We build automated lines for heavy machining, where castings and fixtures are carried between machines standing in a row. We need an industrial robot on a raised linear floor track, complete with its control cabinet.

1. Volume: 40 systems a year.
2. Load: 280 kg including gripper, with its centre of gravity up to 250 mm from the tool face and 150 mm off its axis. At full reach the load hangs straight down.
3. Reach: 3.2 m, from the arm's vertical turning axis to the wrist centre. Tool face to ISO 9409-1-160-6-M10.
4. Motion: a full turn about the vertical axis, at 90°/s or more when loaded. Return to a taught point within 0.3 mm.
5. Track: at least 4.5 m of travel, at 1.2 m/s or more.
6. Duty: a 2 m run out and back every 36 s, for 20,000 h.
7. Floor space, apart from the arm's sweep: 11.5 m by 1.7 m, controls included. Height with the arm parked: 3.3 m.
8. The machines are laid out for a robot foot 900 mm (±20) above the floor. Keep 150 mm free under the track's panels for cleaning.
9. The concrete floor varies by ±10 mm. Installed mass is at most 7.5 t, and no delivered piece may exceed 7 m.
10. Supplies rise from a floor duct on the track's centre line, 3 m from one end: 380 V three-phase, 15 kVA, fused at 32 A; network; air at 6 bar.
11. Hall: up to 40 °C, with metal dust.
12. A fork-lift truck must be able to take the arm away. Its forks are 150 by 60 mm.
13. Safety to ISO 10218, with an emergency stop at the controls and another outside the arm's reach.
14. We have fabrication, sheet-metal and medium-size machining shops, and regular suppliers of castings, plastics, heat treatment, drives and electronics.

# The design

**What the load does to the arm**

The payload weighs 2.75 kN. I choose an upper arm of 1,050 mm, a forearm of 1,770 mm, and a shoulder 370 mm ahead of the turning axis.

With the load hanging 150 mm off the wrist axis, its moment about the elbow is 2.75 × 1.92 = 5.3 kN m. The forearm and wrist add an estimated 2.6, so J3 must hold 7.9 kN m. At the wrist the load acts at √(490² + 150²) = 512 mm, which is 1.4 kN m, or about 1.5 with the hand. Held straight out from a level forearm, the load brings J3 to 2.75 × (1.77 + 0.512) + 2.6 = 8.9 kN m.

**Keeping the elbow's drive off the elbow**

A serial arm carries the J3 motor and reducer at the elbow. They weigh 152 kg and add 1.5 kN m at the shoulder, and J2 would also carry all of J3's moment: about 16 kN m.

I put the J3 drive at the shoulder, opposite J2. It turns a 350 mm crank, and a link parallel to the upper arm moves the forearm. J3 then holds its 7.9 kN m, or 8.9 with the load straight out, and J2 an estimated 6.6. With a 45 N m servo, a 228:1 reducer would give 45 × 228 × 0.85 = 8.7 kN m lasting, which is too little for J3. Both drives therefore use that servo with a 240:1 cycloidal reducer: 45 × 240 × 0.85 = 9.2 kN m, of which the reducer is rated for 9.0. They still turn at 100°/s on 400 V, and at about 95 on the site's 380. Each brake holds 50 × 240 = 12 kN m.

The price is link force. At the end of the elbow's swing it is 8.9 / (0.35 × cos 76°) = 105 kN. The 75 mm crank pin overhangs by 36 mm and bends at 91 MPa. The 50 mm link pin, held in two levers, sees about 304 MPa while the pull swings 151° round it, so it is 42CrMo4. A crossed-roller bearing on the crank's hub supports the upper arm's second cheek.

**Turning more than once round**

J1 needs a clear middle for cables, so its reducer is hollow and its motor stands beside it, driving through an 80:30 spur pair. The total ratio is 213:1, and 110°/s needs 3,910 rpm of the motor's 4,000. That speed is for 400 V; 380 V gives about 3,800 rpm, or 107°/s. The reducer limits lasting torque to 4.9 kN m.

The payload's inertia is 280 × 3.2² = 2,900 kg m², and the arm roughly doubles it. The 12.25 kN m peak reaches full speed in about 0.9 s.

A fixed stop cannot allow a full turn. A peg under the turret therefore pushes a swinging dog against one of two lugs, which gives ±185°.

**A wrist driven from behind**

Three 12 N m servos in the wrist would add 0.8 kN m to the J3 moment. With the load straight out that makes 9.7 kN m, against a rating of 9.0. Behind the elbow they help to balance the forearm. Three concentric tubes carry their motion forward, with steady bearings on the inner two. Spur and bevel gears then lead to the J5 and J6 reducers.

J4 and J5 give 1.7 kN m each against the 1.5 needed. J6 gives 0.95 against 2.75 × 0.15 = 0.41.

**Castings, plate and gears at forty a year**

This volume pays for patterns but not for dies. Base, turret, upper arm, crank and link are sand-cast ductile iron. Forearm, extension, wrist body and wrist housing are sand-cast A356, because their weight acts far out. The castings need draft, raised faces for machining and, where they are hollow, cores. Bearing seats that must line up are finished together.

Levers, deck and brackets are cut from plate. Spur gears are 16MnCr5, hobbed and case-hardened. Their flanks stay unground, so each tooth is thinned by 0.12 mm for backlash and hardening movement.

**A straight track on a welded bed**

Two 160 × 200 × 8 mm beams stand on ten feet a side, at most 1,090 mm apart. The arm, its car and load weigh 24 kN. All of that at mid-span on one beam bends it about 0.1 mm. The bed divides into sections of 3.6 and 6.0 m for delivery.

The long section is too big for our mills. I cast the rail and rack seats in steel-filled epoxy, 5 mm thick, after the bed is levelled on site.

Size 45 roller rails carry four blocks under each car. With the arm stretched toward the near end, its axis 0.44 m ahead of the rear blocks, the payload alone puts 2.75 × (3.2 + 0.44) / 0.62 / 2 = 8 kN on each front block. Each is rated at 92.6 kN. The weight of arm and car comes on top, and isn't in this sum.

The arm would stand 985 mm high on the deck. Its seat hangs under a window in the deck instead, at 905 mm.

**Moving and stopping three and a half tonnes**

A 63 mm ball screw spanning 6 m would whirl near 200 rpm. With a 40 mm lead it would need 1,800 rpm at 1.2 m/s. I use a module 4 rack and a 20-tooth pinion.

A 24 N m servo on a 10:1 planetary gearbox gives 24 × 10 × 0.95 / 0.04 = 5.7 kN. The swinging arm can pull with an estimated 8 kN for a second. That is within the 15 kN peak and puts 8 × 40 = 320 N m on a gearbox rated for 500; the brake holds 9 kN. A slotted plate sets the pinion's backlash.

Cars, arm and load come to an estimated 3.3 t. Taken as 3.5 t, they carry ½ × 3,500 × 1.5² = 3.9 kJ at 1.5 m/s. The two buffers at each end take 6 kJ.

**The cabinet rides along**

With a fixed cabinet, the leads of all seven motors and encoders would flex along the whole travel. A cabinet on a second car leaves four lines in the chain: mains, network, safety cable and air hose. The second car takes about 2.6 m of bed, which the site allows. The chain is fixed near mid-travel, close to the duct, so 38 links of 100 mm are enough.

The arm's harness rises through J1, follows the upper arm and ends at the wrist motors and a tool outlet. A 900 W cooler stands on the cabinet roof. Motors, reducers, bearings, bevel gears, rails, rack, chain and controller are bought.

**Building and servicing it**

1. Weld, join, level and anchor the bed; cast the seats; fit rails and rack.
2. Fit the cars, track drive, buffers and chain.
3. Bolt down the base, then fit the J1 reducer, turret and motor.
4. Lower upper arm and crank between the cheeks, and push in both shoulder reducers from outside.
5. Build wrist and forearm aside, pin them to the elbow, and fit the link.
6. Add cabinet, harnesses and covers.

The shoulder drives come out sideways. The encoder battery is changed from outside the base. Gear rooms have grease nipples and outlet plugs. Four pockets on the turret, 166 by 76 mm inside, take the forks; their 12 mm screw heads leave 154 mm of the width clear.

**Check against the brief**

- **Volume, 40 a year:** met; no piece made for this design needs a die.
- **280 kg load:** torque met by calculation with the load hanging, at full reach too: 7.9 kN m at J3 and an estimated 6.6 at J2, against 9.0. With the load held straight out from a level forearm it isn't shown yet: that needs about 8.9 kN m at J3, against 9.0 lasting, and the forearm's weight is still an estimate. Before release, the forearm must be weighed, and lightened if J3 then needs more than 9.0. With its final weight, the life of the J3 reducer must be worked out, and the link pin's fatigue life at about 304 MPa.
- **Reach 3.2 m:** missed by 30 mm. The lengths add up to 3,201 mm, but J2 stops at 76°, which leaves 3,170 mm to the wrist centre. Before release, the turret must carry the shoulder 40 mm further forward, at 410 mm. The upper arm's stop lugs would then run into the turret's front wall, so this wall and the crank's pocket must be redrawn, and clearances and cable lengths there checked again. That gives 3.2 m with J2 at 74°, as the safety unit halts it short of its stop.
- **Tool face:** met, six M10 holes on a 160 mm circle.
- **Full turn and 90°/s:** met, 370° and about 107°/s on 380 V.
- **Return within 0.3 mm:** to be tested.
- **Track:** met, 5.2 m and 1.5 m/s against 4.5 and 1.2.
- **Duty:** to be tested. The runs add up to 8,000 km, against an estimated guide life of 10,600 km. That life allows about 23 kN on a block, so the blocks' full load must be worked out before release.
- **Floor space and height:** met. Length is about 10.3 m of the 11.5, with the stop station and the chain loop, which passes 540 mm beyond one end. Width is 1,489 mm of the 1,700, over the floor plates with the cabinet doors shut, and height 2,910 mm of the 3,300.
- **Foot height and cleaning gap:** met, 905 mm against 900 ± 20, and 205 mm nominal against 150; 190 mm with a foot set fully down.
- **Floor variation:** met, ±15 mm of adjustment for ±10.
- **Mass and delivery:** 5.9 t estimated against 7.5, to be weighed; the longest piece is 6.0 m against 7, met.
- **Supplies:** connections met, with the lines rising 2.99 m from the near end; the controller is rated at 15 kVA, or 23 A on the 32 A fuse. Demand over the duty cycle is to be tested.
- **40 °C and dust:** to be tested. Covers, seals and the cooler are provided.
- **Fork-lift removal:** met for fork height, 76 mm for 60, but not shown for width. The 4 mm to spare is nominal, and the section's tolerances can use up most of it. Before release, the pockets need screws with lower heads; a trial lift is still due.
- **ISO 10218:** to be assessed. One emergency stop is on the cabinet and one on the far end plate, 3.86 m from the turning axis at closest, against 3.41 m to the outstretched tool face, or 3.45 m with the shoulder moved. A load that then stands out more than 410 mm from the tool face could reach over it, so I have the safety unit limit the arm there.

Three weak spots remain. The wrist cables bend at the elbow to about 6.4 times the thickest cable's diameter, where 7.5 is usual; their ties there must be moved, and the cables lengthened, until they reach it. The crank has two heavy places that are hard to feed, so feeders and chills must be worked out with the foundry, and I have the first castings cut open. When fully folded, the arm can touch itself, the bed or the cabinet, so I have the safety unit exclude those positions. The model still has the shoulder at 370 mm.

design.py (build123d, millimetres) builds the pieces and their assembly, and ends with product, the parts list, where each made piece names the folder of its shop programs. Its other words: bodies: what moves as one, the first standing still; joins: how the copies of a body hold; joints: a tree, each at 0 in the pose drawn; stops: copies that meet at the end of a range; loops: pins that close a linkage; couples: gears, screws, belts and cables; followers: pushed along until they touch; order: each copy with the way it comes from, and how far; show: about six seconds of the product at work; stands: false if it is held, hung or bolted down; mounted: what a wall, door or bench holds; pushed: stays until it is moved on; yearly: how many are made in a year; spec: the ratings, loads, sizes and flows of such a product; drives: what moves each axis; tools: tool points with their payload; harnesses: wires and cables with their ends, holds and runs, cut to length; tolerances: datums, sizes and fits that matter, by piece. Part 1 of 6:

FILE: design.py
"""Six-axis link-driven robot (280 kg, 3.2 m) with its equipment cabinet on a raised floor track."""
import math
from bisect import bisect
from collections import defaultdict, namedtuple
from contextlib import contextmanager
from dataclasses import dataclass
from functools import cache, partial
from itertools import accumulate, pairwise

from build123d import *


YEARLY = 40
PX, NX, PY, NY, UP, DOWN = (1, 0, 0), (-1, 0, 0), (0, 1, 0), (0, -1, 0), (0, 0, 1), (0, 0, -1)
SIDES = (-1, 1)
ON_FLOOR = (Align.CENTER, Align.CENTER, Align.MIN)
CUT = Mode.SUBTRACT
LEAD_IN = 0.5  # chamfer on turned ends and bored mouths
PRESS = 0.03  # shaft over the hub's bore: it centres; a pin, key or circlip holds
# Shoulders, clips or washers stop each bearing both ways, and keys or pins drive each hub
SNUG = 0.012  # journal over its bore, and seat under an outer ring: a transition fit, joined as "press"
PUSH = 0.03  # a motor's keyed shaft under its hub's bore, G7/h6: no press may bear on its bearings, brake and encoder
SLIP, WIDE_SLIP = 0.05, 0.15  # spigot under its recess, up to 250 across and beyond
DRAFT = 2  # degrees, on patterns
TAP_PITCH = {3: 0.5, 4: 0.7, 5: 0.8, 6: 1, 8: 1.25, 10: 1.5, 12: 1.75, 16: 2, 20: 2.5}
CLEARANCE = {3: 3.4, 4: 4.5, 5: 5.5, 6: 7, 8: 9, 10: 11, 12: 13.5, 16: 17.5, 20: 22}
CAP_HEAD = {3: (5.5, 2.5), 4: (7, 3), 5: (8.5, 4), 6: (10, 5), 8: (13, 6), 10: (16, 8), 12: (18, 10), 16: (24, 14), 20: (30, 17)}  # across, key
KEYS = {14: (5, 2), 15: (5, 2), 18: (6, 2.5), 24: (8, 3), 35: (10, 3), 40: (12, 3)}  # DIN 6885 by shaft: width, height over the shaft

S235, S355, DC01, C45, CRMO, CASE_STEEL = "mild steel S235", "structural steel S355", "steel DC01", "steel C45", "alloy steel 42CrMo4", "case-hardening steel 16MnCr5"
IRON, A356, AL6061 = "ductile iron", "aluminium A356", "aluminium 6061-T6"
WHITE, YELLOW, BLACK, CHARCOAL = "#e4e5e9 paint", "#e6c419 paint", "#19191b paint", "#2c2c31 paint"
BLACKENED, GROUND, ZINC, AMBER = "blackened steel", "ground steel", "zinc steel", "#c9861c plastic"

# ---------------------------------------------------------------- features

Drilled = namedtuple("Drilled", "at along d depth kind fine", defaults=["through", None])  # kind: through, flat, tapped, tapped through, reamed; fine: its pitch
Seat = namedtuple("Seat", "at along face steps")  # a faced boss and its stepped bore, (diameter, depth) from the face
Round = namedtuple("Round", "outside inside", defaults=[()])  # (diameter, length) steps upward from z = 0
Groove = namedtuple("Groove", "d start width")
Teeth = namedtuple("Teeth", "module count start width")


@dataclass(frozen=True)
class Bolts:
    """Like screws: where their heads bear, the way they go in, and the length that they clamp."""
    size: int
    length: int
    heads: list
    along: tuple
    grip: float
    button: bool = False

    def at(self, depth):
        return [tuple(Vector(p) + Vector(self.along) * depth) for p in self.heads]

    def clear(self, sunk=0, start=0, end=None):
        bores = [Drilled(p, self.along, CAP_HEAD[self.size][0] + 2, sunk, "flat") for p in self.at(-sunk) if sunk]
        return bores + [Drilled(p, self.along, CLEARANCE[self.size], (end or self.grip) - start) for p in self.at(start)]

    def tapped(self, through=0):
        depth = through or math.ceil(self.length - self.grip + 2 * TAP_PITCH[self.size])
        return [Drilled(p, self.along, self.size, depth, "tapped through" if through else "tapped") for p in self.at(self.grip)]

    def moved(self, place):
        return Bolts(self.size, self.length, [point(place, p) for p in self.heads], way(place, self.along), self.grip, self.button)

    def only(self, keep):
        return Bolts(self.size, self.length, [p for p in self.heads if keep(*p)], self.along, self.grip, self.button)


def point(place, p):
    return tuple(round(v, 4) + 0.0 for v in (place * Pos(*p)).position)


def way(place, v):
    return tuple(round(k, 7) + 0.0 for k in (place * Pos(*v)).position - place.position)


def back(v):
    return tuple(-k for k in v)


def frame(at, z, x=None):
    """A place at a point, with its z along a direction."""
    return Plane(origin=at, z_dir=z, x_dir=x or (PY if abs(z[0]) > 0.999 else PX if abs(z[0]) < 1e-6 else None)).location


def polar(r, degrees):
    return r * math.cos(math.radians(degrees)), r * math.sin(math.radians(degrees))


def circle_of(count, r, z, first=0, sweep=None):
    pitch = sweep / (count - 1) if sweep else 360 / count
    return [(*polar(r, first + k * pitch), z) for k in range(count)]


def grid_of(xs, ys, zs):
    return [(x, y, z) for x in xs for y in ys for z in zs]


def both(v, about=0):
    return about - v, about + v


def block(xs, ys, zs, mode=Mode.ADD):
    with Locations((min(xs), min(ys), min(zs))):
        Box(abs(xs[1] - xs[0]), abs(ys[1] - ys[0]), abs(zs[1] - zs[0]), align=Align.MIN, mode=mode)


def rod(d, at, along, length, mode=Mode.ADD):
    with Locations(frame(at, along)):
        Cylinder(d / 2, length, align=ON_FLOOR, mode=mode)


def outline(corners, plane=Plane.XY):
    """A closed sketch through (x, y) or (x, y, corner radius)."""
    flat = [c[:2] for c in corners]
    turn = sum(a[0] * b[1] - a[1] * b[0] for a, b in pairwise([*flat, flat[0]]))
    with BuildSketch(plane) as sketch:
        Polygon(*(flat if turn > 0 else flat[::-1]), align=None)
        for x, y, r in (c for c in corners if len(c) == 3):
            fillet(sketch.vertices().sort_by_distance((x, y, 0))[0], r)
    return sketch.sketch


def lobes(circles, plane=Plane.XY):
    """A sketch that wraps circles (x, y, r), given anticlockwise, as a belt would."""
    spans = []
    for a, b in pairwise([*circles, circles[0]]):
        angle = math.degrees(math.atan2(b[1] - a[1], b[0] - a[0]) - math.acos((a[2] - b[2]) / math.dist(a[:2], b[:2])))
        spans.append([Vector(c[:2]) + Vector(polar(c[2], angle)) for c in (a, b)])
    with BuildSketch(plane) as sketch:
        with BuildLine():
            for (a, b), (c, _) in pairwise([*spans, spans[0]]):
                Line(a, b)
                TangentArc(b, c, tangent=b - a)
        make_face()
    return sketch.sketch


def rounded_box(xs, ys, r, plane=Plane.XY):
    return outline([(xs[0], ys[0], r), (xs[1], ys[0], r), (xs[1], ys[1], r), (xs[0], ys[1], r)], plane)


def spin(profile, place=Location(), mode=Mode.ADD):
    """Revolves (r, z) corners about the z of a place."""
    plane = Plane(place)
    revolve(outline(profile, Plane(place * Plane.XZ.location)), Axis(plane.origin, plane.z_dir), mode=mode)


def stepped(steps, sign):
    """The (r, z) line of a stepped shaft (sign 1) or bore (-1), with a lead-in on each edge that stands out."""
    line, z = [], 0
    for k, (d, length) in enumerate(steps):
        r = d / 2
        low, high = (d and (not 0 <= n < len(steps) or sign * (d - steps[n][0]) > 2.5 * LEAD_IN) for n in (k - 1, k + 1))
        line += [(r - sign * LEAD_IN, z), (r, z + LEAD_IN)] if low else [(r, z)]
        z += length
        line += [(r, z - LEAD_IN), (r - sign * LEAD_IN, z)] if high else [(r, z)]
    return line


def height(shape):
    return sum(length for _, length in shape.outside)


def turn(shape):
    spin(stepped(shape.outside, 1) + stepped(shape.inside or [(0, height(shape))], -1)[::-1])


def bore(*seats):
    for seat in seats:
        mouth = seat.steps[0][0] / 2
        line, z = [(0, -LEAD_IN), (mouth + 2 * LEAD_IN, -LEAD_IN)], LEAD_IN
        for d, depth in seat.steps:
            line += [(d / 2, z), (d / 2, depth)]
            z = depth
        spin([*line, (0, z)], frame(seat.at, seat.along), CUT)


def cut_groove(groove, other, place=Location()):
    """Between the groove's diameter and another."""
    spin([(d / 2, groove.start + z) for d, zs in ((groove.d, (0, groove.width)), (other, (groove.width, 0))) for z in zs], place, CUT)


def core_size(hole):
    return hole.d - (hole.fine or TAP_PITCH[hole.d])


def core_depth(hole):
    return hole.depth + 2 * TAP_PITCH[hole.d]


@cache
def hole_form(d, depth, kind):
    hole, r = Drilled(None, None, d, depth, kind), d / 2
    end = [(x, depth + kind.endswith("through")) for x in (r, 0)]
    if kind == "tapped":
        core, floor = core_size(hole), core_depth(hole)
        end = [(r, depth), (core / 2, depth), (core / 2, floor), (0, floor + 0.3 * core)]
    elif kind == "reamed":
        end = [(r, depth), (0, depth + 0.3 * d)]
    with BuildPart() as form:
        spin([(0, -1), (r, -1), *end])
    return form.part


def drill(holes):
    for kind in dict.fromkeys(h.kind for h in holes):
        add([frame(h.at, h.along) * hole_form(*h[2:5]) for h in holes if h.kind == kind], mode=CUT)


SIDE_CUTTER = (100, 12)


def back_face(place, r, gap=0):
    """A flat seat for a ring of screw heads from a radius outward, left out within an angle of +x."""
    across, width = SIDE_CUTTER
    with BuildSketch(Plane(place)) as path:
        if gap:
            SlotArc(Edge.make_circle(r + across / 2, start_angle=gap, end_angle=360 - gap), across)
        else:
            Circle(r + across)
            Circle(r, mode=CUT)
    extrude(path.sketch, width, dir=way(place, UP), mode=CUT)


def box_tube(w, h, wall, length):
    """A hollow section along z."""
    extrude(rounded_box(both(w / 2), both(h / 2), 1.5 * wall), length)
    extrude(rounded_box(both(w / 2 - wall), both(h / 2 - wall), 0.5 * wall), length, mode=CUT)


def folded(path, t):
    """The section of a sheet whose middle follows a path of square bends, each of inner radius t."""
    runs = [(Vector(b) - Vector(a)).normalized() for a, b in pairwise(path)]
    left = [Vector(-v.Y, v.X) * (t / 2) for v in runs]
    faces = []
    for side in SIDES:
        face = [tuple(Vector(path[0]) + left[0] * side)[:2]]
        for k in range(1, len(runs)):
            inner = runs[k - 1].cross(runs[k]).Z * side > 0
            face.append((*tuple(Vector(path[k]) + (left[k - 1] + left[k]) * side)[:2], t if inner else 2 * t))
        faces.append([*face, tuple(Vector(path[-1]) + left[-1] * side)[:2]])
    return outline(faces[0] + faces[1][::-1])


def key(shaft, zs):
    width, high = KEYS[shaft]
    block((0, shaft / 2 + high), both(width / 2 - 0.01), zs)


def keyway_top(shaft):
    return shaft / 2 + KEYS[shaft][1] + 0.3


def keyway(shaft, zs):
    block((0, keyway_top(shaft)), both(KEYS[shaft][0] / 2), zs, CUT)


PRESSURE_ANGLE = math.radians(20)
BACKLASH = 0.12  # off each tooth: it also takes up what the quench moves, as no machine here grinds flanks


def flank(module, count, backlash):
    """Radius and half angle of an involute tooth, from its base or root circle to its tip."""
    pitch = module * count / 2
    base = pitch * math.cos(PRESSURE_ANGLE)
    low = max(base, pitch - 1.25 * module)
    involute = lambda r: math.tan(a := math.acos(min(base / r, 1))) - a
    radii = [low + (pitch + module - low) * f for f in (0, 0.15, 0.4, 0.7, 1)]
    return [(r, math.degrees((math.pi * module / 2 - backlash) / (2 * pitch) + involute(pitch) - involute(r))) for r in radii]


def cut_teeth(teeth):
    """Involute spur teeth, the first on +x."""
    root, pitch = teeth.module * (teeth.count / 2 - 1.25), 360 / teeth.count
    side = flank(teeth.module, teeth.count, BACKLASH)
    (low, half), corner = side[0], 0.35 * teeth.module  # the hob leaves a corner under a radial flank
    foot = [(root + corner, half), (root, half + math.degrees(0.4 * corner / root))] if low > root + corner else [(root, half)] * (low > root + 0.01)
    with BuildSketch(Plane.XY.offset(teeth.start)) as gap:
        with BuildLine():
            flanks = [[polar(r, a) for r, a in side], [polar(r, pitch - a) for r, a in side]]
            feet = [polar(r, a) for r, a in foot] + [polar(r, pitch - a) for r, a in foot[::-1]]
            for points in flanks:
                Spline(*points)
            Polyline(flanks[0][0], *feet, flanks[1][0])
            Polyline(flanks[0][-1], polar(side[-1][0] + teeth.module, pitch / 2), flanks[1][-1])
        make_face()
    cutter = extrude(gap.sketch, teeth.width, dir=UP, mode=Mode.PRIVATE)
    add([Rot(0, 0, k * pitch) * cutter for k in range(teeth.count)], mode=CUT, clean=False)


SPLINE_PLAY = 0.06


def spline_broach(teeth):
    """The corners of the bore that slides onto a hobbed involute spline."""
    side = flank(teeth.module, teeth.count, BACKLASH - SPLINE_PLAY)[1:]
    side.append((side[-1][0] + 0.2 * teeth.module, 0.7 * side[-1][1]))
    return [polar(r, k * 360 / teeth.count + sign * a) for k in range(teeth.count) for sign in SIDES for r, a in side[::-sign]]


def section(x, y0, y1, z0, z1, power, slope):
    """A full oval across x, widest on the parting z = 0, from which both halves lean in."""
    y, half, edges = (y0 + y1) / 2, (y1 - y0) / 2, []
    turns = [k * math.pi / 400 for k in range(401)]
    rise = [abs(math.sin(t)) ** (2 / power) if 0 < k < 400 else 0 for k, t in enumerate(turns)]
    for high in (z1, z0):
        lean = slope * abs(high)
        fine = [Vector(x, y + (half - lean * r) * math.copysign(abs(math.cos(t)) ** (2 / power), math.cos(t)), high * r) for t, r in zip(turns, rise)]
        run = [0, *accumulate((b - a).length for a, b in pairwise(fine))]
        spots = [(bisect(run, s := run[-1] * k / 12) - 1, s) for k in range(1, 12)]
        points = [fine[0], *(fine[i] + (fine[i + 1] - fine[i]) * ((s - run[i]) / (run[i + 1] - run[i])) for i, s in spots), fine[-1]]
        ends = [Vector(0, -lean, sign * high).normalized() * (run[-1] / 12) for sign in (1, -1)]
        edges.append(Edge.make_spline(points, ends, parameters=list(range(13)), scale=False))
    return Wire(edges)


def even(rows, count=16):
    """Rows at even steps, on curves through the given ones that never overshoot them."""
    steps = [math.hypot(b[0] - a[0], max(abs(v - u) for u, v in zip(a[1:5], b[1:5]))) for a, b in pairwise(rows)]
    rates = [[(v - u) / h for u, v in zip(a, b)] for (a, b), h in zip(pairwise(rows), steps)]
    slopes = [rates[0], *([2 * p * q / (p + q) if p * q > 0 else 0 for p, q in zip(a, b)] for a, b in pairwise(rates)), rates[-1]]
    for i in range(count):
        s, k = i * sum(steps) / (count - 1), 0
        while k < len(steps) - 1 and s > steps[k]:
            s, k = s - steps[k], k + 1
        t, h = s / steps[k], steps[k]
        yield [(1 + 2 * t) * (1 - t) ** 2 * a + t * (1 - t) ** 2 * h * p + t * t * (3 - 2 * t) * b + t * t * (t - 1) * h * q
               for a, b, p, q in zip(rows[k], rows[k + 1], slopes[k], slopes[k + 1])]


def sculpt(rows, at=Plane.XY):
    """A smooth body along x through rows (x, y0, y1, z0, z1, fullness): 2 is an ellipse, 6 nearly square."""
    return Solid.make_loft([at * section(*row, math.tan(math.radians(DRAFT))) for row in even(rows)])


UPRIGHT = Plane(origin=(0, 0, 0), x_dir=UP, z_dir=PY)  # rows read (z, x0, x1, y0, y1, fullness)

# ---------------------------------------------------------------- the list of pieces

PIECES, MAKERS = {}, {}


def made(name, material, finish, **words):
    def listed(maker):
        PIECES[name] = {"folder": name.lower().replace(" ", "_"), "material": material, "finish": finish, **words}
        MAKERS[name] = maker
        return maker
    return listed


def thread(at, along, d, length, pitch=None, male=False):
    return {"male": male, "d": d, "pitch": pitch or TAP_PITCH[d], "from": at, "to": tuple(Vector(at) + Vector(along) * length)}


def bought(name, sold_as, finish, material=None, grams=None, holes=(), threads=(), **words):
    def listed(maker):
        tapped = [*threads, *(thread(h.at, h.along, h.d, h.depth) for h in holes if h.kind.startswith("tapped"))]
        entry = {"bought": sold_as, "finish": finish, "material": material, "grams": grams, "threads": tapped, **words}
        PIECES[name], MAKERS[name] = {k: v for k, v in entry.items() if v}, maker
        return maker
    return listed


# ---------------------------------------------------------------- standard parts

# Cap screws are class 12.9 and torqued. Their thread lock also seals those whose holes open into grease, as it does
# the plugs. The machined faces that close a gear room, and have no O-ring, get anaerobic flange sealant.
BUTTON_HEAD = {6: (10.5, 3.3, 4)}  # across, high, key


def make_screw(size, length, button):
    across, high, socket = BUTTON_HEAD[size] if button else (CAP_HEAD[size][0], size, CAP_HEAD[size][1])
    r, head = size / 2, across / 2
    crown = [(head, 0.15 * high), (0.8 * head, 0.75 * high, high), (0.46 * head, high)] if button else [(head, 0.9 * high), (0.88 * head, high)]
    with BuildPart() as screw:
        spin([(0, -length), (r - 0.5, -length), (r, 0.5 - length), (r, 0), (head, 0), *crown, (0, high)])
        with BuildSketch(Plane.XY.offset(high)):
            RegularPolygon(socket / 2, 6, major_radius=False)
        extrude(amount=-0.55 * high, mode=CUT)
    return screw.part


def hexagon(flats, zs):
    extrude(outline([polar(flats / math.sqrt(3), 60 * k) for k in range(6)], Plane.XY.offset(zs[0])), zs[1] - zs[0])


def make_nut(size, flats, high):
    r, face, corner, fall = size / 2, flats / 2, 0.6 * flats, 0.08 * flats
    with BuildPart() as nut:
        hexagon(flats, (0, high))
        spin([(r, 0), (face, 0), (corner, fall), (corner, high - fall), (face, high), (r, high)], mode=Mode.INTERSECT)
    return nut.part


bought("Lock nut", "ISO4032 M20", BLACKENED)(partial(make_nut, 20, 30, 18))
bought("Switch nut", "ISO4035 M12x1", ZINC)(partial(make_nut, 12, 18, 6))
bought("Earth nut", "ISO4032 M8", ZINC)(partial(make_nut, 8, 13, 6.8))
SET_SCREWS = {"Pinion screw, thread lock": (8, 8), "Grease plug": (8, 8), "Wrist plug": (12, 12)}


def make_set_screw(size, length):
    with BuildPart() as screw:
        spin([(0, -length), (size / 2 - 0.6, -length), (size / 2, 0.6 - length), (size / 2, 0), (0, 0)])
        with BuildSketch():
            RegularPolygon(size / 4, 6, major_radius=False)
        extrude(amount=-0.4 * size, mode=CUT)
    return screw.part


for title, size in SET_SCREWS.items():
    bought(title, "ISO4026 M{}x{}".format(*size), BLACKENED)(partial(make_set_screw, *size))


def make_flat_ring(inside, outside, t):
    with BuildPart() as ring:
        Cylinder(outside / 2, t, align=ON_FLOOR)
        Hole(inside / 2)
    return ring.part


def flat_ring(name, kind, size, material="steel", finish=GROUND):
    """Its bore is a little over the nominal size, and its rim under it."""
    inside, outside, t = size
    grams = round(math.pi / 4 * (outside ** 2 - inside ** 2) * t * 0.008, 1)
    bought(name, f"{kind} {inside} x {outside} x {t}", finish, material, grams)(partial(make_flat_ring, inside + 0.2, outside - 0.2, t))


SLOT_WASHER, PIPE_WASHER = (13, 24, 2.5), (6.4, 18, 1.6)
bought("Pipe washer", "large washer {} x {} x {}".format(*PIPE_WASHER), ZINC, "steel", 2.8)(partial(make_flat_ring, *PIPE_WASHER))
bought("Slot washer", "ISO7089 M12", ZINC)(partial(make_flat_ring, *SLOT_WASHER))
Circlip = namedtuple("Circlip", "groove t band lug gap")  # band and lug: their widths outward from the groove's floor
CLIP_PLAY = 0.15
PIN_CLIPS = {50: Circlip(47, 2, 4.5, 6.9, 6.3), 75: Circlip(72, 2.5, 6, 8.4, 8)}
EYE_CLIPS = {across: Circlip(across + 2.7, 2.5, -4, 0, 14) for across in (110, 130)}


def make_circlip(clip):
    r, lug = clip.groove / 2, clip.lug
    with BuildPart() as ring:
        with BuildSketch():
            Circle(max(r, r + clip.band))
            Circle(min(r, r + clip.band), mode=CUT)
            Rectangle(clip.gap + lug, 2 * r, align=(Align.CENTER, Align.MAX), mode=CUT)
            if lug:
                with Locations([(x, -math.sqrt((r + 0.55 * lug) ** 2 - x * x)) for x in both((clip.gap + lug) / 2)]):
                    Circle(0.45 * lug)
                    Circle(0.18 * lug, mode=CUT)
        extrude(amount=clip.t)
    return ring.part


for size, ring in PIN_CLIPS.items():
    bought(f"Pin circlip {size}", f"shaft circlip DIN 471 {size} x {ring.t}, groove {ring.groove} x {ring.t + CLIP_PLAY}", BLACKENED, "spring steel", size * size // 240,
           flexible=True)(partial(make_circlip, ring))
for size, ring in EYE_CLIPS.items():
    bought(f"Eye circlip {size}", f"flat-wire bore circlip {size} x {ring.t}, groove {ring.groove} x {ring.t + CLIP_PLAY}", BLACKENED, "spring steel", size // 4,
           flexible=True)(partial(make_circlip, ring))
PIN_D, PIN_L = 5, 10


@bought("Drive pin", f"grooved pin ISO 8741 {PIN_D} x {PIN_L}", GROUND, "steel", 1.5)
def make_drive_pin():  # the ridges beside its grooves, 5.2 across, bite into the hub; they are left off
    with BuildPart() as pin:
        turn(Round([(PIN_D, PIN_L)]))
        with PolarLocations(PIN_D / 2, 3):
            Box(0.6, 0.6, PIN_L, rotation=(0, 0, 45), mode=CUT)
    return pin.part


def pin_hole(across, z):
    """A cross hole through hub or shaft, for two opposed drive pins."""
    if across > 12 * PIN_D:
        return [Drilled((side * across / 2, 0, z), (-side, 0, 0), PIN_D, 2 * PIN_L) for side in SIDES]
    return [Drilled((across / 2, 0, z), NX, PIN_D, across)]


LEVER_DOWEL, JOINT_DOWEL, RACK_DOWEL, SMALL_DOWEL = (30, 60), (20, 40), (8, 40), (8, 24)


def make_dowel(size):
    return turned_piece(Round([(size[0] + SNUG, size[1])]))


for title, size, weight in (("Lever dowel", LEVER_DOWEL, 330), ("Joint dowel", JOINT_DOWEL, 98), ("Rack dowel", RACK_DOWEL, 16), ("Small dowel", SMALL_DOWEL, 9)):
    bought(title, "hardened dowel pin {} m6 x {}".format(*size), GROUND, "hardened steel", weight)(partial(make_dowel, size))

BEARINGS = {  # kind, bore, outside, width, grams
    "6902": ("sealed ball bearing", 15, 28, 7, 16),
    "6704": ("sealed ball bearing", 20, 27, 4, 6),
    "6005": ("sealed ball bearing", 25, 47, 12, 80),
    "6806": ("sealed ball bearing", 30, 42, 7, 26),
    "6007": ("sealed ball bearing", 35, 62, 14, 155),
    "6708": ("sealed ball bearing", 40, 50, 6, 23),
    "6810": ("sealed ball bearing", 50, 65, 7, 52),
    "6915": ("sealed ball bearing", 75, 105, 16, 360),
    "22310": ("sealed spherical roller bearing", 50, 110, 45, 2100),
    "22215": ("sealed spherical roller bearing", 75, 130, 38, 2100),
    "33212": ("taper roller bearing", 60, 110, 38, 1550),
    "25025": ("sealed crossed roller bearing", 250, 310, 25, 4600),
}


def bearing_seat(number):
    return BEARINGS[number][2] - SNUG


def race(d, zs, play=0, ridge=4):
    r, (low, high) = d / 2 + play, both(2 * ridge + play, sum(zs) / 2)
    return [(r, zs[0]), (r, low), (r + ridge, low), (r + ridge, high), (r, high), (r, zs[1])]


def make_bearing_ring(number, inner):
    _, small, large, width, _ = BEARINGS[number]
    ridge = min(width, (large - small) / 2) / 8
    with BuildPart() as ring:
        spin([*race((small + large) / 2, (0, width), 0 if inner else SLIP / 2, ridge), *stepped([(small if inner else large, width)], -1 if inner else 1)[::-1]])
    return ring.part


def o_ring_groove(ring, zs):
    """The (r, z) corners of a face groove whose inner wall the ring hugs."""
    return [(r, z) for r, run in ((ring[0] / 2, zs), (ring[0] / 2 + 1.4 * ring[1], zs[::-1])) for z in run]


def make_o_ring(inside, cord):
    with BuildPart() as ring:
        Torus((inside + cord) / 2, cord / 2)
    return ring.part


@bought("Grease nipple", "grease nipple DIN 71412 A M8", ZINC, "steel", 6, threads=[thread((0, 0, 0), DOWN, 8, 7, male=True)])
def make_grease_nipple():
    with BuildPart() as nipple:
        spin([(0, -7), (4, -7), (4, 4), (2.4, 5), (2.4, 7), (3.3, 9), (2, 11.5), (0, 11.5)])
        hexagon(11, (0, 4))
    return nipple.part


BUMPER = (50, 20, 18)  # across, high, stud


@bought("Stop bumper", "polyurethane bumper 50 x 20, 92 Shore A, with stud M10", "black rubber", "polyurethane", 75, threads=[thread((0, 0, 0), DOWN, 10, BUMPER[2], male=True)])
def make_stop_bumper():
    with BuildPart() as bumper:
        spin([(0, -BUMPER[2]), (5, -BUMPER[2]), (5, 0), (BUMPER[0] / 2, 0), (BUMPER[0] / 2, BUMPER[1], 3), (0, BUMPER[1])])
    return bumper.part


POST_D, SPOT_D, LOW_POST, SHORT_POST, LONG_POST = 12, 18, 30, 70, 190
Post = namedtuple("Post", "at out length", defaults=[SHORT_POST])  # cables are tied to it


def make_tie_post(length):
    with BuildPart() as post:
        rod(8, (0, 0, 0), DOWN, 12)
        rod(POST_D, (0, 0, 0), UP, length)
        hexagon(13, (length - 6, length))
    return post.part


for reach in (LOW_POST, SHORT_POST, LONG_POST):
    bought(f"Tie post {reach}", f"spacer post M8, {reach} long", BLACKENED, "steel", 0.9 * reach + 5, threads=[thread((0, 0, 0), DOWN, 8, 12, male=True)])(partial(make_tie_post, reach))


TIE_STUD = 50


@bought("Tie stud", f"weld stud {POST_D} x {TIE_STUD}", ZINC, "steel", 44)
def make_tie_stud():
    return turned_piece(Round([(POST_D, TIE_STUD)]))


EARTH_COLLAR, EARTH_LUG = 4, 1.5


@bought("Earth stud", "collared earthing weld stud M8 x 16", "copper", "steel", 14, threads=[thread((0, 0, EARTH_COLLAR), UP, 8, 16, male=True)])
def make_earth_stud():
    return turned_piece(Round([(18, EARTH_COLLAR), (8, 16)]))


def post_holes(posts, sunk=0, through=0):
    """Tapped holes for tie posts, with a spot face where the skin is cast."""
    spots = [Drilled(tuple(Vector(at) + Vector(out) * sunk), back(out), SPOT_D, sunk, "flat") for at, out, _ in posts.values() if sunk]
    return spots + [Drilled(at, back(out), 8, through or 15, "tapped through" if through else "tapped") for at, out, _ in posts.values()]


# ---------------------------------------------------------------- servo motors: flange on z = 0, shaft down, sockets toward -y

# Wound for 4000 rpm on 400 V, each gives 1.65 N m an ampere
Servo = namedtuple("Servo", "name sold_as square length flange pilot circle screw shaft reach cap kg plug")
LARGE_SERVO = Servo("Main motor", "AC servo motor 174, 400 V 27 A 45 N m 4000 rpm, absolute encoder, brake 50 N m", 174, 238, 18, 114.3, 200, 12, 35, 79, (150, 45), 36, 40)
WRIST_SERVO = Servo("Wrist motor", "AC servo motor 130, 400 V 7.5 A 12 N m 4000 rpm, absolute encoder, brake 15 N m", 130, 220, 14, 110, 145, 8, 24, 55, (104, 40), 13, 23)
TRACK_SERVO = Servo("Track motor", "AC servo motor 130, 400 V 15 A 24 N m 4000 rpm, absolute encoder, brake 36 N m", 130, 350, 14, 110, 145, 8, 24, 55, (90, 40), 22, 23)
SOCKET_OUT = 14
DRAW_GRIP = 45
DRAW_BOLT = Bolts(12, 60, [(0, 0, -LARGE_SERVO.reach - DRAW_GRIP)], UP, DRAW_GRIP)  # into the large shaft's centre hole, DIN 332 DR M12


def servo_bolts(servo, length, packing=0):
    return Bolts(servo.screw, length, circle_of(4, servo.circle / 2, servo.flange, 45), DOWN, servo.flange + packing)


def servo_sockets(servo):
    """The mouths of the power and the encoder socket."""
    return (0, -servo.square / 2 - SOCKET_OUT, servo.length - 30), (0, -servo.cap[0] / 2 - SOCKET_OUT, servo.length + 18)


def make_servo_stator(servo):
    half = servo.square / 2
    corner = servo.circle / math.sqrt(8) + 6
    with BuildPart() as stator:
        for inset, z0, z1 in ((0, servo.flange, 45), (3, 45, servo.length - 60), (0, servo.length - 60, servo.length)):
            with BuildSketch(Plane.XY.offset(z0)):
                RectangleRounded(servo.square - 2 * inset, servo.square - 2 * inset, 12)
                with GridLocations(2 * corner, 2 * corner, 2, 2):
                    Circle(servo.screw + 11, mode=CUT)
            extrude(amount=z1 - z0)
        extrude(rounded_box(both(half), both(half), 12), servo.flange)
        rod(servo.pilot - SLIP, (0, 0, 0), DOWN, 3)
        rod(servo.plug + 3, servo_sockets(servo)[0], PY, SOCKET_OUT + 1)
        rod(servo.shaft + 0.1, (0, 0, -3), UP, servo.length - 7, CUT)
        rod(0.6 * servo.square + 1, (0, 0, 29.9), UP, servo.length - 69.8, CUT)
        drill(servo_bolts(servo, 0).clear())
    return stator.part


def centre_holes(servo):
    return DRAW_BOLT.tapped() if servo is LARGE_SERVO else []


def make_servo_rotor(servo):
    with BuildPart() as rotor:
        rod(servo.shaft - PUSH, (0, 0, -servo.reach), UP, servo.reach + servo.length - 12)
        chamfer(rotor.edges().sort_by(Axis.Z)[0], 1)
        rod(0.6 * servo.square, (0, 0, 30), UP, servo.length - 70)
        key(servo.shaft, (3 - servo.reach, 38 - servo.reach))
        drill(centre_holes(servo))
    return rotor.part


def make_servo_cap(servo):
    r, top = servo.cap[0] / 2, servo.length + servo.cap[1]
    with BuildPart() as cap:
        spin([(0, servo.length), (r, servo.length), (r - 2, top - 8, 5), (0.6 * r, top - 7), (0.55 * r, top, 3), (0, top)])
        rod(18, servo_sockets(servo)[1], PY, SOCKET_OUT + 6)
    return cap.part


for motor in (LARGE_SERVO, WRIST_SERVO, TRACK_SERVO):
    bought(f"{motor.name} stator", motor.sold_as, BLACK, "steel", 720 * motor.kg)(partial(make_servo_stator, motor))
    bought(f"{motor.name} rotor", motor.sold_as, GROUND, "steel", 260 * motor.kg, centre_holes(motor))(partial(make_servo_rotor, motor))
    bought(f"{motor.name} encoder", motor.sold_as, "#a81c28 plastic", "PBT", 20 * motor.kg)(partial(make_servo_cap, motor))

# ================================================================ THE ARM: x forward, y to its left, z up from its seat

SHOULDER_OUT, SHOULDER_UP = 370, 950
UPPER_ARM, ELBOW_OFFSET, FOREARM, HAND = 1050, 200, 1770, 240
CRANK, CRANK_BOSS_R = 350, 71
J2_POSE, J5_POSE = -68, 90  # degrees forward from upright, and down from straight
J2_RANGE = ELBOW_RANGE = (-75 - J2_POSE, 76 - J2_POSE)
FOREARM_SLOPE = (-134, 90)
PAYLOAD = 280
TOOLING = 8  # holes by which the large castings are screwed to the machine's table


def tooling(places, half, wall):
    """Hold-down holes at (x, z), in line through both walls."""
    return [Drilled((x, side * half, z), (0, -side, 0), TOOLING, wall) for x, z in places for side in SIDES]


def rim_holes(place, size, r, angles, zs):
    """Tapped holes for the user's brackets and cams, in a rim about the z of a place."""
    return [Drilled(point(place, (*polar(r, a), z)), way(place, (*polar(-1, a), 0)), size, 1.5 * size, "tapped") for a in angles for z in zs]


# ---------------------------------------------------------------- base and J1

BASE_FOOT, BASE_FLANGE, BASE_PAD, BASE_TOP = 700, 35, 4, 320
BASE_SKIN = [(BASE_FLANGE - 5, 592, 200), (110, 585, 205), (190, 574, 215), (240, 563, 229), (285, 542, 246), (BASE_TOP - 2, 506, 250)]  # z, across, corner radius
BASE_ROOM = [(-10, 560, 185), (190, 542, 200), (BASE_TOP - 48, 508, 228)]
BASE_PAD_SPAN = (205, 345)
TAIL_X, TAIL_HALF, TAIL_Z, TAIL_WALL = -640, 200, (85, 295), 14  # the connector box
TAIL_WINDOW = (both(140), (125, 250))
J1_BODY, J1_FLANGE, J1_OUTPUT, J1_SLEEVE, J1_HOLLOW = 384, 500, 350, 130, 116  # reducer diameters
J1_BOTTOM, J1_FLANGE_TOP, J1_FACE = 220, 362, 370
J1_RATIO = 81
J1_GEAR, J1_PINION = Teeth(3, 80, 0, 28), Teeth(3, 30, 0, 30)
J1_GEAR_Z = 380
J1_MOTOR_ANGLE, J1_MOTOR_Z = 130, 461
J1_MOTOR_AT = (*polar(J1_GEAR.module * (J1_GEAR.count + J1_PINION.count) / 2, J1_MOTOR_ANGLE), J1_MOTOR_Z)
J1_MOTOR = Pos(J1_MOTOR_AT) * Rot(0, 0, -90)
FOOT_BOLTS = Bolts(20, 60, grid_of(both(320), both(245), [BASE_FLANGE - 2]) + grid_of(both(245), both(320), [BASE_FLANGE - 2]), DOWN, BASE_FLANGE - 2)
J1_CASE_BOLTS = Bolts(16, 50, circle_of(16, 209, J1_FLANGE_TOP - 17, 11.25), DOWN, J1_FLANGE_TOP - 17 - BASE_TOP)
J1_OUTPUT_BOLTS = Bolts(16, 70, circle_of(12, 152, J1_FACE + 45, J1_MOTOR_ANGLE + 59, 242), DOWN, 45)
CONNECTOR_PLATE = frame((TAIL_X, 0, sum(TAIL_WINDOW[1]) / 2), NX, NY)
CONNECTOR_PLATE_SIZE = (350, 170, 3)
CONNECTOR_BOLTS = Bolts(6, 12, grid_of(both(160), both(65), [3]), DOWN, 3, True)
Housing = namedtuple("Housing", "name size insert poles x pitch")  # heavy-duty, to EN 175301-801; pitch: of its screws
BASE_SOCKETS = {"motors": Housing("Motor socket", "24 B", "16 A 500 V", 64, -65, 130), "encoders": Housing("Signal socket", "16 B", "10 A 250 V", 72, 70, 103)}
AIR_INLET = (-122, -43)
BATTERY_BOX = Pos(-520, -TAIL_HALF - 6, BASE_PAD) * Rot(-DRAFT / 2, 0, 0) * frame((0, 0, 185), NY)  # on the connector box's drafted side
BATTERY_BOLTS = Bolts(6, 12, grid_of(both(62), [0], [3]), DOWN, 3, True)
BATTERY_GLAND = Drilled(point(BATTERY_BOX, (0, 0, 0)), way(BATTERY_BOX, DOWN), 13, TAIL_WALL + 4)
BASE_POSTS = {"base": Post((-400, 28, TAIL_Z[1] - TAIL_WALL), DOWN, LONG_POST)}
BASE_SEAT = Seat((0, 0, BASE_TOP), DOWN, 450, [(J1_BODY, 52)])
# J1 turns more than once round, so the peg under the turret meets a dog that swings over against one of two lugs
J1_LIMIT, PEG_R, PEG = 185, 274, Round([(40, 46)], [(32, 21), (CLEARANCE[20], 25)])
DOG, DOG_X, DOG_LUG = (205, 40, 25), -482, (170, 22)  # pivot to nose, width, thickness; a lug's place along it, and its radius
DOG_REACH = Vector(polar(PEG_R, -J1_LIMIT)) - Vector(DOG_X, 0)
DOG_SWING = math.degrees(math.atan2(DOG_REACH.Y, DOG_REACH.X) + math.acos((DOG_REACH.length ** 2 + DOG[0] ** 2 - DOG[1] ** 2) / (2 * DOG_REACH.length * DOG[0])))
DOG_SEAT = Seat((DOG_X, 0, BASE_TOP), DOWN, 60, [])
DOG_LUGS = [Pos(DOG_SEAT.at) * Rot(0, 0, side * DOG_SWING) * Pos(DOG_LUG[0], side * (DOG[1] / 2 + DOG_LUG[1]), 0) for side in SIDES]
DOG_BUSH = Round([(24 - 2 * SLIP, DOG[2] + 0.5), (36, 4)], [(CLEARANCE[12], DOG[2] + 4.5)])
DOG_BOLT = Bolts(12, 60, [(DOG_X, 0, BASE_TOP + height(DOG_BUSH))], DOWN, height(DOG_BUSH))
BASE_TOOLING = [Drilled((x, y, BASE_FLANGE), DOWN, TOOLING, BASE_FLANGE) for x, y in [(x, y) for x in both(130) for y in both(325)] + [(325, 0)]]
BASE_HOLES = (FOOT_BOLTS.clear(2) + J1_CASE_BOLTS.tapped() + DOG_BOLT.tapped(BASE_TOP - TAIL_Z[1] + TAIL_WALL) + CONNECTOR_BOLTS.moved(CONNECTOR_PLATE).tapped(TAIL_WALL)
              + BATTERY_BOLTS.moved(BATTERY_BOX).tapped(BATTERY_GLAND.depth) + [BATTERY_GLAND] + post_holes(BASE_POSTS, through=TAIL_WALL))


def tub(rows):
    return [rounded_box(both(across / 2), both(across / 2), r, Plane.XY.offset(z)) for z, across, r in rows]


@cache
def base_skin():
    with BuildPart() as skin:
        extrude(rounded_box((TAIL_X - 40, -150), both(TAIL_HALF + 6), 20, Plane.XY.offset(BASE_PAD)), TAIL_Z[1] - BASE_PAD, taper=DRAFT / 2)
        fillet(skin.edges().group_by(Axis.Z)[-1], 10)
        extrude(rounded_box(both(BASE_FOOT / 2), both(BASE_FOOT / 2), 50, Plane.XY.offset(BASE_PAD)), BASE_FLANGE - BASE_PAD, taper=DRAFT)
        loft(tub(BASE_SKIN))
        rod(BASE_SEAT.face - 2, BASE_SEAT.at, DOWN, 6)
        spin([(0, 0), (DOG_SEAT.face / 2 - 3, 0), (DOG_SEAT.face / 2, -28), (0, -28)], Pos(DOG_SEAT.at))
        for lug in DOG_LUGS:
            spin([(0, DOG[2]), (DOG_LUG[1] - 1, DOG[2], 4), (DOG_LUG[1] + 1, -28), (0, -28)], lug)
        for quarter in range(4):
            extrude(Rot(0, 0, 90 * quarter) * rounded_box(BASE_PAD_SPAN, BASE_PAD_SPAN, 45), BASE_PAD)
    return skin.part


@cache
def base_room():
    with BuildPart() as room:
        block((TAIL_X + TAIL_WALL, -150), both(TAIL_HALF - TAIL_WALL), (-10, TAIL_Z[1] - TAIL_WALL))
        fillet(room.edges().filter_by(lambda e: e.center().Z > 0), 8)
        rod(J1_FLANGE + 10, (0, 0, BASE_ROOM[-1][0] - 2), UP, 30, CUT)
        loft(tub(BASE_ROOM))
        block((TAIL_X - 60, -BASE_FOOT / 2), both(TAIL_HALF + 20), (-10, TAIL_Z[0]))
        block((TAIL_X - 60, TAIL_X), both(TAIL_HALF + 20), (-10, TAIL_Z[1] + 10))
        extrude(rounded_box(*TAIL_WINDOW, 15, Plane.YZ.offset(TAIL_X - 1)), TAIL_WALL + 10)
    return room.part


@made("Base", IRON, CHARCOAL)
def make_base():
    with BuildPart() as base:
        add(base_skin())
        add(base_room(), mode=CUT)
        bore(BASE_SEAT)
        drill(BASE_TOOLING + BASE_HOLES)
    return base.part


DOG_EYE = Drilled((0, 0, DOG[2]), DOWN, 24, DOG[2])


@made("Stop dog", S355, BLACKENED)
def make_stop_dog():
    with BuildPart() as dog:
        with BuildSketch(), Locations((DOG[0] / 2, 0)):
            SlotCenterToCenter(*DOG[:2])
        extrude(amount=DOG[2])
        drill([DOG_EYE])
    return dog.part


@made("Dog bush", C45, BLACKENED)
def make_dog_bush():
    return turned_piece(DOG_BUSH)


@made("Stop peg", C45, BLACKENED)
def make_stop_peg():
    return turned_piece(PEG)


KNOCKOUT, PANEL_THREAD, PANEL_NUT = 22.5, [thread((0, 0, 0), DOWN, 22, 14, 1.5, True)], 5
SOCKET_HIGH, UNION = 29, (-24, 18)


def socket_place(socket):
    return Pos(socket.x, 0, CONNECTOR_PLATE_SIZE[2])


def socket_bolts(socket):
    return Bolts(4, 10, grid_of(both(socket.pitch / 2), both(16), [-CONNECTOR_PLATE_SIZE[2]]), UP, CONNECTOR_PLATE_SIZE[2])


@made("Connector plate", DC01, CHARCOAL)
def make_connector_plate():
    with BuildPart() as plate:
        with BuildSketch():
            RectangleRounded(*CONNECTOR_PLATE_SIZE[:2], 8)
            for socket in BASE_SOCKETS.values():
                with Locations((socket.x, 0)):
                    RectangleRounded(socket.pitch - 17, 36, 3, mode=CUT)
            with Locations(AIR_INLET):
                Circle(KNOCKOUT / 2, mode=CUT)
        extrude(amount=CONNECTOR_PLATE_SIZE[2])
        drill(CONNECTOR_BOLTS.clear() + [h for socket in BASE_SOCKETS.values() for h in socket_bolts(socket).moved(socket_place(socket)).clear()])
    return plate.part


def make_base_socket(size):
    with BuildPart() as socket:
        extrude(rounded_box(both(size.pitch / 2 + 5), both(21.5), 4), 8)
        extrude(rounded_box(both(size.pitch / 2 - 5), both(21), 4), SOCKET_HIGH)
        block(both(size.pitch / 2 - 10), both(16), (-10, 0))
        drill(socket_bolts(size).tapped(8))
    return socket.part


for size in BASE_SOCKETS.values():
    bought(size.name, f"heavy-duty bulkhead housing {size.size} with {size.poles}-pole crimp insert, {size.insert}", "#6f7276 paint", "aluminium", 2 * size.pitch,
           socket_bolts(size).tapped(8))(partial(make_base_socket, size))


@bought("Air inlet", "bulkhead push-in union M22 for 8 mm hose", "nickel", "brass", 60, threads=PANEL_THREAD)
def make_air_inlet():
    with BuildPart() as union:
        rod(16, (0, 0, UNION[0]), UP, UNION[1] - UNION[0])
        rod(22, (0, 0, 0), DOWN, 14)
        hexagon(27, (0, 6))
        Hole(3)
    return union.part


@bought("Battery box", "encoder backup battery box 6 V with screw cap, four C cells", "black plastic", "ABS", 380)
def make_battery_box():  # its cells are changed from outside, with the controller on
    with BuildPart() as box:
        extrude(rounded_box(both(54), both(54), 8), 32)
        rod(92, (0, 0, 32), UP, 6)
        extrude(rounded_box(both(72), both(14), 5), 3)
        rod(BATTERY_GLAND.d - 1, (0, 0, 0), DOWN, 2 * BATTERY_GLAND.depth)
        drill(BATTERY_BOLTS.clear())
    return box.part


J1_REDUCER = f"hollow cycloidal reducer 500C, {J1_RATIO}:1, 4900 N m, with main bearings and seals"


@bought("J1 reducer case", J1_REDUCER, BLACK, "steel", 52000)
def make_j1_reducer_case():
    with BuildPart() as case:
        spin([*race(J1_OUTPUT - WIDE_SLIP, (J1_BOTTOM, J1_FLANGE_TOP), SLIP), (J1_FLANGE / 2, J1_FLANGE_TOP), (J1_FLANGE / 2, BASE_TOP),
              ((J1_BODY - WIDE_SLIP) / 2, BASE_TOP), ((J1_BODY - WIDE_SLIP) / 2, J1_BOTTOM, 2)])
        drill(J1_CASE_BOLTS.clear(17))
    return case.part


@bought("J1 reducer output", J1_REDUCER, BLACKENED, "steel", 92000, J1_OUTPUT_BOLTS.tapped())
def make_j1_reducer_output():
    with BuildPart() as output:
        spin([*race(J1_OUTPUT - WIDE_SLIP, (J1_BOTTOM, J1_FLANGE_TOP))[:-1], ((J1_OUTPUT - WIDE_SLIP) / 2, J1_FACE, 1), *race(J1_SLEEVE + 10, (J1_BOTTOM, J1_FACE), SLIP)[::-1]])
        drill(J1_OUTPUT_BOLTS.tapped())
    return output.part


@bought("J1 reducer input", J1_REDUCER, GROUND, "steel", 6500)
def make_j1_reducer_input():
    seat = (J1_SLEEVE + PRESS) / 2
    with BuildPart() as sleeve:
        spin([*race(J1_SLEEVE + 10, (J1_BOTTOM, J1_FACE))[:-1], (J1_SLEEVE / 2 + 5, J1_GEAR_Z), (seat, J1_GEAR_Z), (seat, J1_FACE + 56, 1),
              (J1_HOLLOW / 2, J1_FACE + 56), (J1_HOLLOW / 2, J1_BOTTOM)])
        block((seat - 3, J1_KEYWAY[1] - 0.3), both(J1_KEYWAY[0] / 2 - 0.01), (J1_GEAR_Z, J1_GEAR_Z + 26))
    return sleeve.part


def tip(teeth):
    return teeth.module * (teeth.count + 2)


J1_KEYWAY = (14, J1_SLEEVE / 2 + 4)  # width, top
J1_GEAR_BLANK = Round([(tip(J1_GEAR), J1_GEAR.width)], [(J1_SLEEVE, J1_GEAR.width)])
J1_PINION_BLANK = Round([(tip(J1_PINION), J1_PINION.width), (56, 25)], [(LARGE_SERVO.shaft, J1_PINION.width + 25)])


@made("J1 gear", CASE_STEEL, GROUND)
def make_j1_gear():
    with BuildPart() as gear:
        turn(J1_GEAR_BLANK)
        cut_teeth(J1_GEAR)
        block((0, J1_KEYWAY[1]), both(J1_KEYWAY[0] / 2), (0, J1_GEAR.width), CUT)
    return gear.part


def set_screw_hole(blank, teeth):
    """Through a pinion's hub, opposite its keyway."""
    hub, z = (blank.outside[0][0], 14) if teeth.start else (blank.outside[1][0], height(blank) - 11)
    return Drilled((-hub / 2, 0, z), PX, 8, (hub - blank.inside[0][0]) / 2, "tapped through")


def keyed_pinion(blank, teeth):
    with BuildPart() as pinion:
        turn(blank)
        cut_teeth(teeth)
        keyway(blank.inside[0][0], (0, height(blank)))
        drill([set_screw_hole(blank, teeth)])
    return pinion.part


@made("J1 pinion", CASE_STEEL, GROUND)
def make_j1_pinion():
    return keyed_pinion(J1_PINION_BLANK, J1_PINION)


J1_SEAL = (J1_SLEEVE, 160, 12)
J1_SEAL_Z = 413


def make_shaft_seal(shaft, outside, width):
    r, big = shaft / 2 + 0.03, outside / 2
    with BuildPart() as seal:
        spin([(big, 0), (big, width), (r + 1.5, width), (r, 0.3 * width), (r + 2, 0.1 * width), (r + 3, width - 2), (big - 2, width - 2), (big - 2, 0)])
    return seal.part


def shaft_seal(name, size, grams):
    bought(name, "rotary shaft seal {} x {} x {}, NBR".format(*size), "black rubber", "rubber NBR", grams)(partial(make_shaft_seal, *size))


shaft_seal("J1 seal", J1_SEAL, 90)

TURRET_UNDER, TURRET_FLOOR, TURRET_HUB = 365, 417, 445

# ---------------------------------------------------------------- turret, J2 and J3

CHEEK_R, CHEEK_IN, CHEEK_OUT, SILL = 256, 200, 300, 744

TURRET_R = 300
TURRET_SKIN = [(415, -262, 282, -276, 276, 2.2), (500, -205, 385, -280, 280, 2.9), (620, -110, 502, -287, 287, 4.2), (745, -15, 585, -292, 292, 6),
               (860, 62, 608, -292, 292, 6.5), (1010, 140, 596, -288, 288, 6.5)]
TURRET_ROOM = [(TURRET_FLOOR, -236, 268, -259, 259, 2.25), (500, -184, 358, -263, 263, 2.9), (620, -89, 479, -270, 270, 4.2), (745, 6, 565, -275, 275, 6),
               (860, 80, 590, -275, 275, 6.5), (930, 118, 586, -273, 273, 6.5)]
CHIN = [(442, 200, 440, -52, 240, 4.5), (470, 200, 490, -70, 270, 6), (560, 200, 506, -62, 280, 7), (690, 200, 512, -52, 280, 7)]  # the bulge over the crank's pocket
CHIN_RIB = ([(330, 440), (488, 440, 15), (516, 560, 60), (518, 720), (330, 720)], (186, 208))  # closes the pocket on the left: its side view, and its faces
CRANK_POCKET = ([(200, 466), (440, 466, 30), (480, 515, 40), (480, 760), (200, 760)], (-34, 188))  # side view, and its faces
STOP_RIB, STOP_Y, STOP_DROP = 25, -136, 260  # half the rib under the upper arm's root, and the place of the J2 bumpers on it
STOP_RIB_END = STOP_Y + 28
TURRET_BUMPERS = [*(Post((SHOULDER_OUT + side * STOP_RIB, STOP_Y, SHOULDER_UP - STOP_DROP), (side, 0, 0)) for side in SIDES),
                  Post((SHOULDER_OUT + CRANK_BOSS_R - 1 + BUMPER[1], 75, SHOULDER_UP - CRANK), NX)]  # J2 back, J2 forward, crank down
PEG_SEAT = Drilled((PEG_R, 0, TURRET_UNDER + 4), UP, 44, 2, "flat")
PEG_AT = Pos(PEG_SEAT.at) * Pos(0, 0, PEG_SEAT.depth - height(PEG))
PEG_BOLT = Bolts(20, 55, [(0, 0, PEG.inside[0][1])], UP, PEG.inside[1][1]).moved(PEG_AT)
CABLE_WINDOWS = [Seat((110, side * CHEEK_OUT, 575), (0, -side, 0), 0, [(64, 50)]) for side in SIDES]
POCKET_XS, POCKET_Z, POCKET_PAD = (330, -110), 492, 286  # fork-lift pockets
POCKET = (190, 100, 12, 70)  # box section and its length
POCKET_PLACES = [frame((x - side * POCKET[3] / 2, side * (POCKET_PAD + POCKET[0] / 2), POCKET_Z), (side, 0, 0), (0, side, 0)) for x in POCKET_XS for side in SIDES]
POCKET_BOLTS = Bolts(12, 30, grid_of([POCKET[2] - POCKET[0] / 2], both(12), [POCKET[3] / 2]), NX, POCKET[2])
POCKET_HOLES = POCKET_BOLTS.clear() + [Drilled((POCKET[0] / 2, 0, POCKET[3] / 2), NX, 46, POCKET[2] + 1)]

ROOT_FACE = 160  # both shoulder reducers' output faces, from the middle
MAIN_BODY, MAIN_FLANGE, MAIN_OUTPUT, MAIN_PILOT, MAIN_INPUT = 376, 446, 330, 180, 60  # reducer diameters
MAIN_LENGTH, MAIN_FLANGE_T, MOTOR_PLATE_T, ADAPTER_T = 120, 25, 24, 13
MAIN_REAR_PILOT = (344, 4)  # centres the motor's plate on the case
MAIN_RATIO = 240
SHOULDER_UNITS = [frame((SHOULDER_OUT, side * ROOT_FACE, SHOULDER_UP), (0, side, 0), (-side, 0, 0)) for side in SIDES]  # J2, J3
MAIN_CASE_BOLTS = Bolts(16, 70, circle_of(12, 205, MAIN_LENGTH + 12, 15), DOWN, MAIN_FLANGE_T + 12)
MAIN_OUTPUT_BOLTS = Bolts(16, 130, circle_of(12, 138, 100), DOWN, 100)
MAIN_MOTOR = Pos(0, 0, MAIN_LENGTH + MOTOR_PLATE_T + ADAPTER_T)
MAIN_MOTOR_BOLTS = servo_bolts(LARGE_SERVO, 50, ADAPTER_T).moved(MAIN_MOTOR)
J1_MOTOR_BOLTS = servo_bolts(LARGE_SERVO, 40).moved(J1_MOTOR)
MAIN_O_RING = (350, 4)

CHEEK_FLAT = SHOULDER_UP + CHEEK_R + 2  # the casting rests on it while its underside is cut
CHEEK_FLOOR = ROOT_FACE + MAIN_LENGTH - MAIN_FLANGE_T
CHEEK_SEATS = [Seat((SHOULDER_OUT, side * CHEEK_FLOOR, SHOULDER_UP), (0, -side, 0), MAIN_FLANGE + 3, [(MAIN_BODY, CHEEK_FLOOR - CHEEK_IN + 2)]) for side in SIDES]
TURRET_SEAT = Seat((0, 0, TURRET_UNDER), UP, J1_OUTPUT + 40, [(J1_OUTPUT, J1_FACE - TURRET_UNDER), (tip(J1_GEAR) + 8, J1_SEAL_Z - TURRET_UNDER),
                                                              (J1_SEAL[1], J1_SEAL_Z + J1_SEAL[2] - TURRET_UNDER), (J1_SLEEVE + 6, 63), (110, 98)])
J1_MOTOR_SEAT = Seat(J1_MOTOR_AT, DOWN, 182, [(LARGE_SERVO.pilot, J1_MOTOR_Z - J1_GEAR_Z + 3)])
PIPE_COLLAR, PIPE_FLAT = 8, 53.5  # the flat clears a lug of the J1 motor
CABLE_PIPE = Round([(106, 213), (109.5, 17), (148, PIPE_COLLAR)], [(98, 230 + PIPE_COLLAR)])
PIPE_AT = Pos(0, 0, TURRET_HUB + PIPE_COLLAR - height(CABLE_PIPE)) * Rot(0, 0, 122)
PIPE_BOLTS = Bolts(6, 16, circle_of(3, 65, height(CABLE_PIPE), 80, 200), DOWN, PIPE_COLLAR)
J1_PORTS = post_holes({angle: Post((*polar(108, angle), J1_SEAL_Z + 10), UP) for angle in (225, 45)}, 4, 10)  # spot faces, then threads
TURRET_POSTS = {name: Post((x, y, TURRET_FLOOR + z), UP, LONG_POST) for name, x, y, z in (("J1", -185, -45, -2), ("J2", 62, -186, -2), ("J3", 62, 186, -2), ("turret", 80, -88, 6))}
FLOOR_TOOLING = [Drilled((x, y, TURRET_FLOOR), DOWN, TOOLING, TURRET_FLOOR - TURRET_UNDER) for x, y in (polar(222, a) for a in (32, 47, 167, 182, 204, 228, 247, 322))]
CHEEK_TOOLING = tooling([(215, 510), *((SHOULDER_OUT + x, SHOULDER_UP + z) for x, z, _ in circle_of(3, 234, 0, 90))], CHEEK_OUT, CHEEK_OUT - CHEEK_IN)
CHEEK_TAPS = rim_holes(SHOULDER_UNITS[0], 8, CHEEK_R + 0.5, both(7), (62, 84))
TURRET_HOLES = (J1_OUTPUT_BOLTS.clear(TURRET_FLOOR - J1_FACE - 45) + J1_MOTOR_BOLTS.tapped() + PIPE_BOLTS.moved(PIPE_AT).tapped() + J1_PORTS
                + [h for unit in SHOULDER_UNITS for h in MAIN_CASE_BOLTS.moved(unit).tapped()]
                + [h for place in POCKET_PLACES for h in POCKET_BOLTS.moved(place).tapped()] + post_holes(TURRET_POSTS, 4) + PEG_BOLT.tapped() + CHEEK_TAPS
                + [Drilled(TURRET_BUMPERS[0].at, PX, 10, 2 * STOP_RIB, "tapped through"), Drilled(TURRET_BUMPERS[2].at, PX, 10, 21, "tapped")])


def drafted(sketch, low, high, edge=0):
    """A body drawn both ways from the sketch's plane, the parting, with draft and rounded edges."""
    normal = sketch.faces()[0].normal_at()
    with BuildPart() as body:
        for amount in (low, high):
            extrude(sketch if amount > 0 else -sketch.faces()[0], abs(amount), taper=DRAFT / 1.5)
        if edge:
            levels = body.edges().group_by(Axis((0, 0, 0), normal))
            fillet(levels[0] + levels[-1], edge)
    return body.part


def barrel(r, ys, edge, at=(0, 0, 0)):
    """A drum about y with draft from the parting y = 0."""
    less = [abs(y) * math.tan(math.radians(DRAFT / 1.5)) for y in ys]
    spin([(0, ys[0]), (r - less[0], ys[0], edge), (r, 0), (r - less[1], ys[1], edge), (0, ys[1])], frame(at, PY))


def motor_boss(mode=Mode.ADD):
    for d, at in ((J1_MOTOR_SEAT.face - 4, J1_MOTOR_AT), *((30, hole.at) for hole in J1_MOTOR_BOLTS.tapped())):
        rod(d, at, DOWN, 55, mode)


@cache
def turret_skin():
    with BuildPart() as skin:
        add(sculpt(TURRET_SKIN, UPRIGHT))
        barrel(CHEEK_R + 6, both(CHEEK_OUT), 11, (SHOULDER_OUT, 0, SHOULDER_UP))
        eaves = CHEEK_FLAT - CHEEK_OUT * math.tan(math.radians(DRAFT / 1.5))
        extrude(outline([(-CHEEK_OUT, eaves), (0, CHEEK_FLAT), (CHEEK_OUT, eaves), (CHEEK_OUT, eaves + 20), (-CHEEK_OUT, eaves + 20)], Plane.YZ.offset(SHOULDER_OUT)), 80, both=True, mode=CUT)
        spin([(0, TURRET_UNDER), (TURRET_SEAT.face / 2, TURRET_UNDER), (TURRET_SEAT.face / 2 + 4, TURRET_UNDER + 4), (TURRET_R, TURRET_UNDER + 4, 6),
              (TURRET_R, 412, 10), (250, 433), (0, 433)])
        motor_boss()
        add(sculpt(CHIN, UPRIGHT).split(Plane.XZ.offset(-sum(CHIN_RIB[1]) / 2)))
        extrude(outline(CHIN_RIB[0], Plane.XZ.offset(-CHIN_RIB[1][1])), CHIN_RIB[1][1] - CHIN_RIB[1][0])
        for x in POCKET_XS:
            add(drafted(rounded_box(both(44, x), both(52, POCKET_Z), 18, Plane.XZ), -POCKET_PAD, POCKET_PAD))
    return skin.part


@cache
def turret_room():
    with BuildPart() as room:
        add(sculpt(TURRET_ROOM, UPRIGHT))
        extrude(rounded_box(both(228), (TURRET_FLOOR, 1000), 12, Plane.YZ.offset(70)), -400)
        rod(MAIN_FLANGE + 40, (SHOULDER_OUT, -CHEEK_OUT, SHOULDER_UP), PY, 2 * CHEEK_OUT, CUT)
        extrude(rounded_box(both(CHEEK_IN), (SILL, 1300), 40, Plane.YZ), 680)
        extrude(rounded_box(both(CHEEK_IN), (640, 900), 40, Plane.YZ), 420)
        rod(2 * CHEEK_R - 6, (SHOULDER_OUT, -CHEEK_IN, SHOULDER_UP), PY, 2 * CHEEK_IN)
        extrude(outline(CRANK_POCKET[0], Plane.XZ.offset(-CRANK_POCKET[1][1])), CRANK_POCKET[1][1] - CRANK_POCKET[1][0])
        motor_boss(CUT)
        extrude(rounded_box(both(STOP_RIB, SHOULDER_OUT), (TURRET_FLOOR, SHOULDER_UP - STOP_DROP + 25), 3, Plane.XZ.offset(-STOP_RIB_END)), CHEEK_OUT, mode=CUT)
        rod(BUMPER[0] + 10, TURRET_BUMPERS[2].at, PX, 30, CUT)
        spin([(0, TURRET_HUB), (84, TURRET_HUB), (96, 427), (132, 424), (138, TURRET_FLOOR - 3), (0, TURRET_FLOOR - 3)], mode=CUT)
    return room.part


@made("Turret", IRON, YELLOW)
def make_turret():
    with BuildPart() as turret:
        add(turret_skin())
        add(turret_room(), mode=CUT)
        for seat in CHEEK_SEATS:
            rod(seat.face, seat.at, back(seat.along), CHEEK_OUT - CHEEK_FLOOR, CUT)
        bore(*CHEEK_SEATS, *CABLE_WINDOWS, TURRET_SEAT, J1_MOTOR_SEAT)
        drill([*FLOOR_TOOLING, *CHEEK_TOOLING, PEG_SEAT, *TURRET_HOLES])
    return turret.part
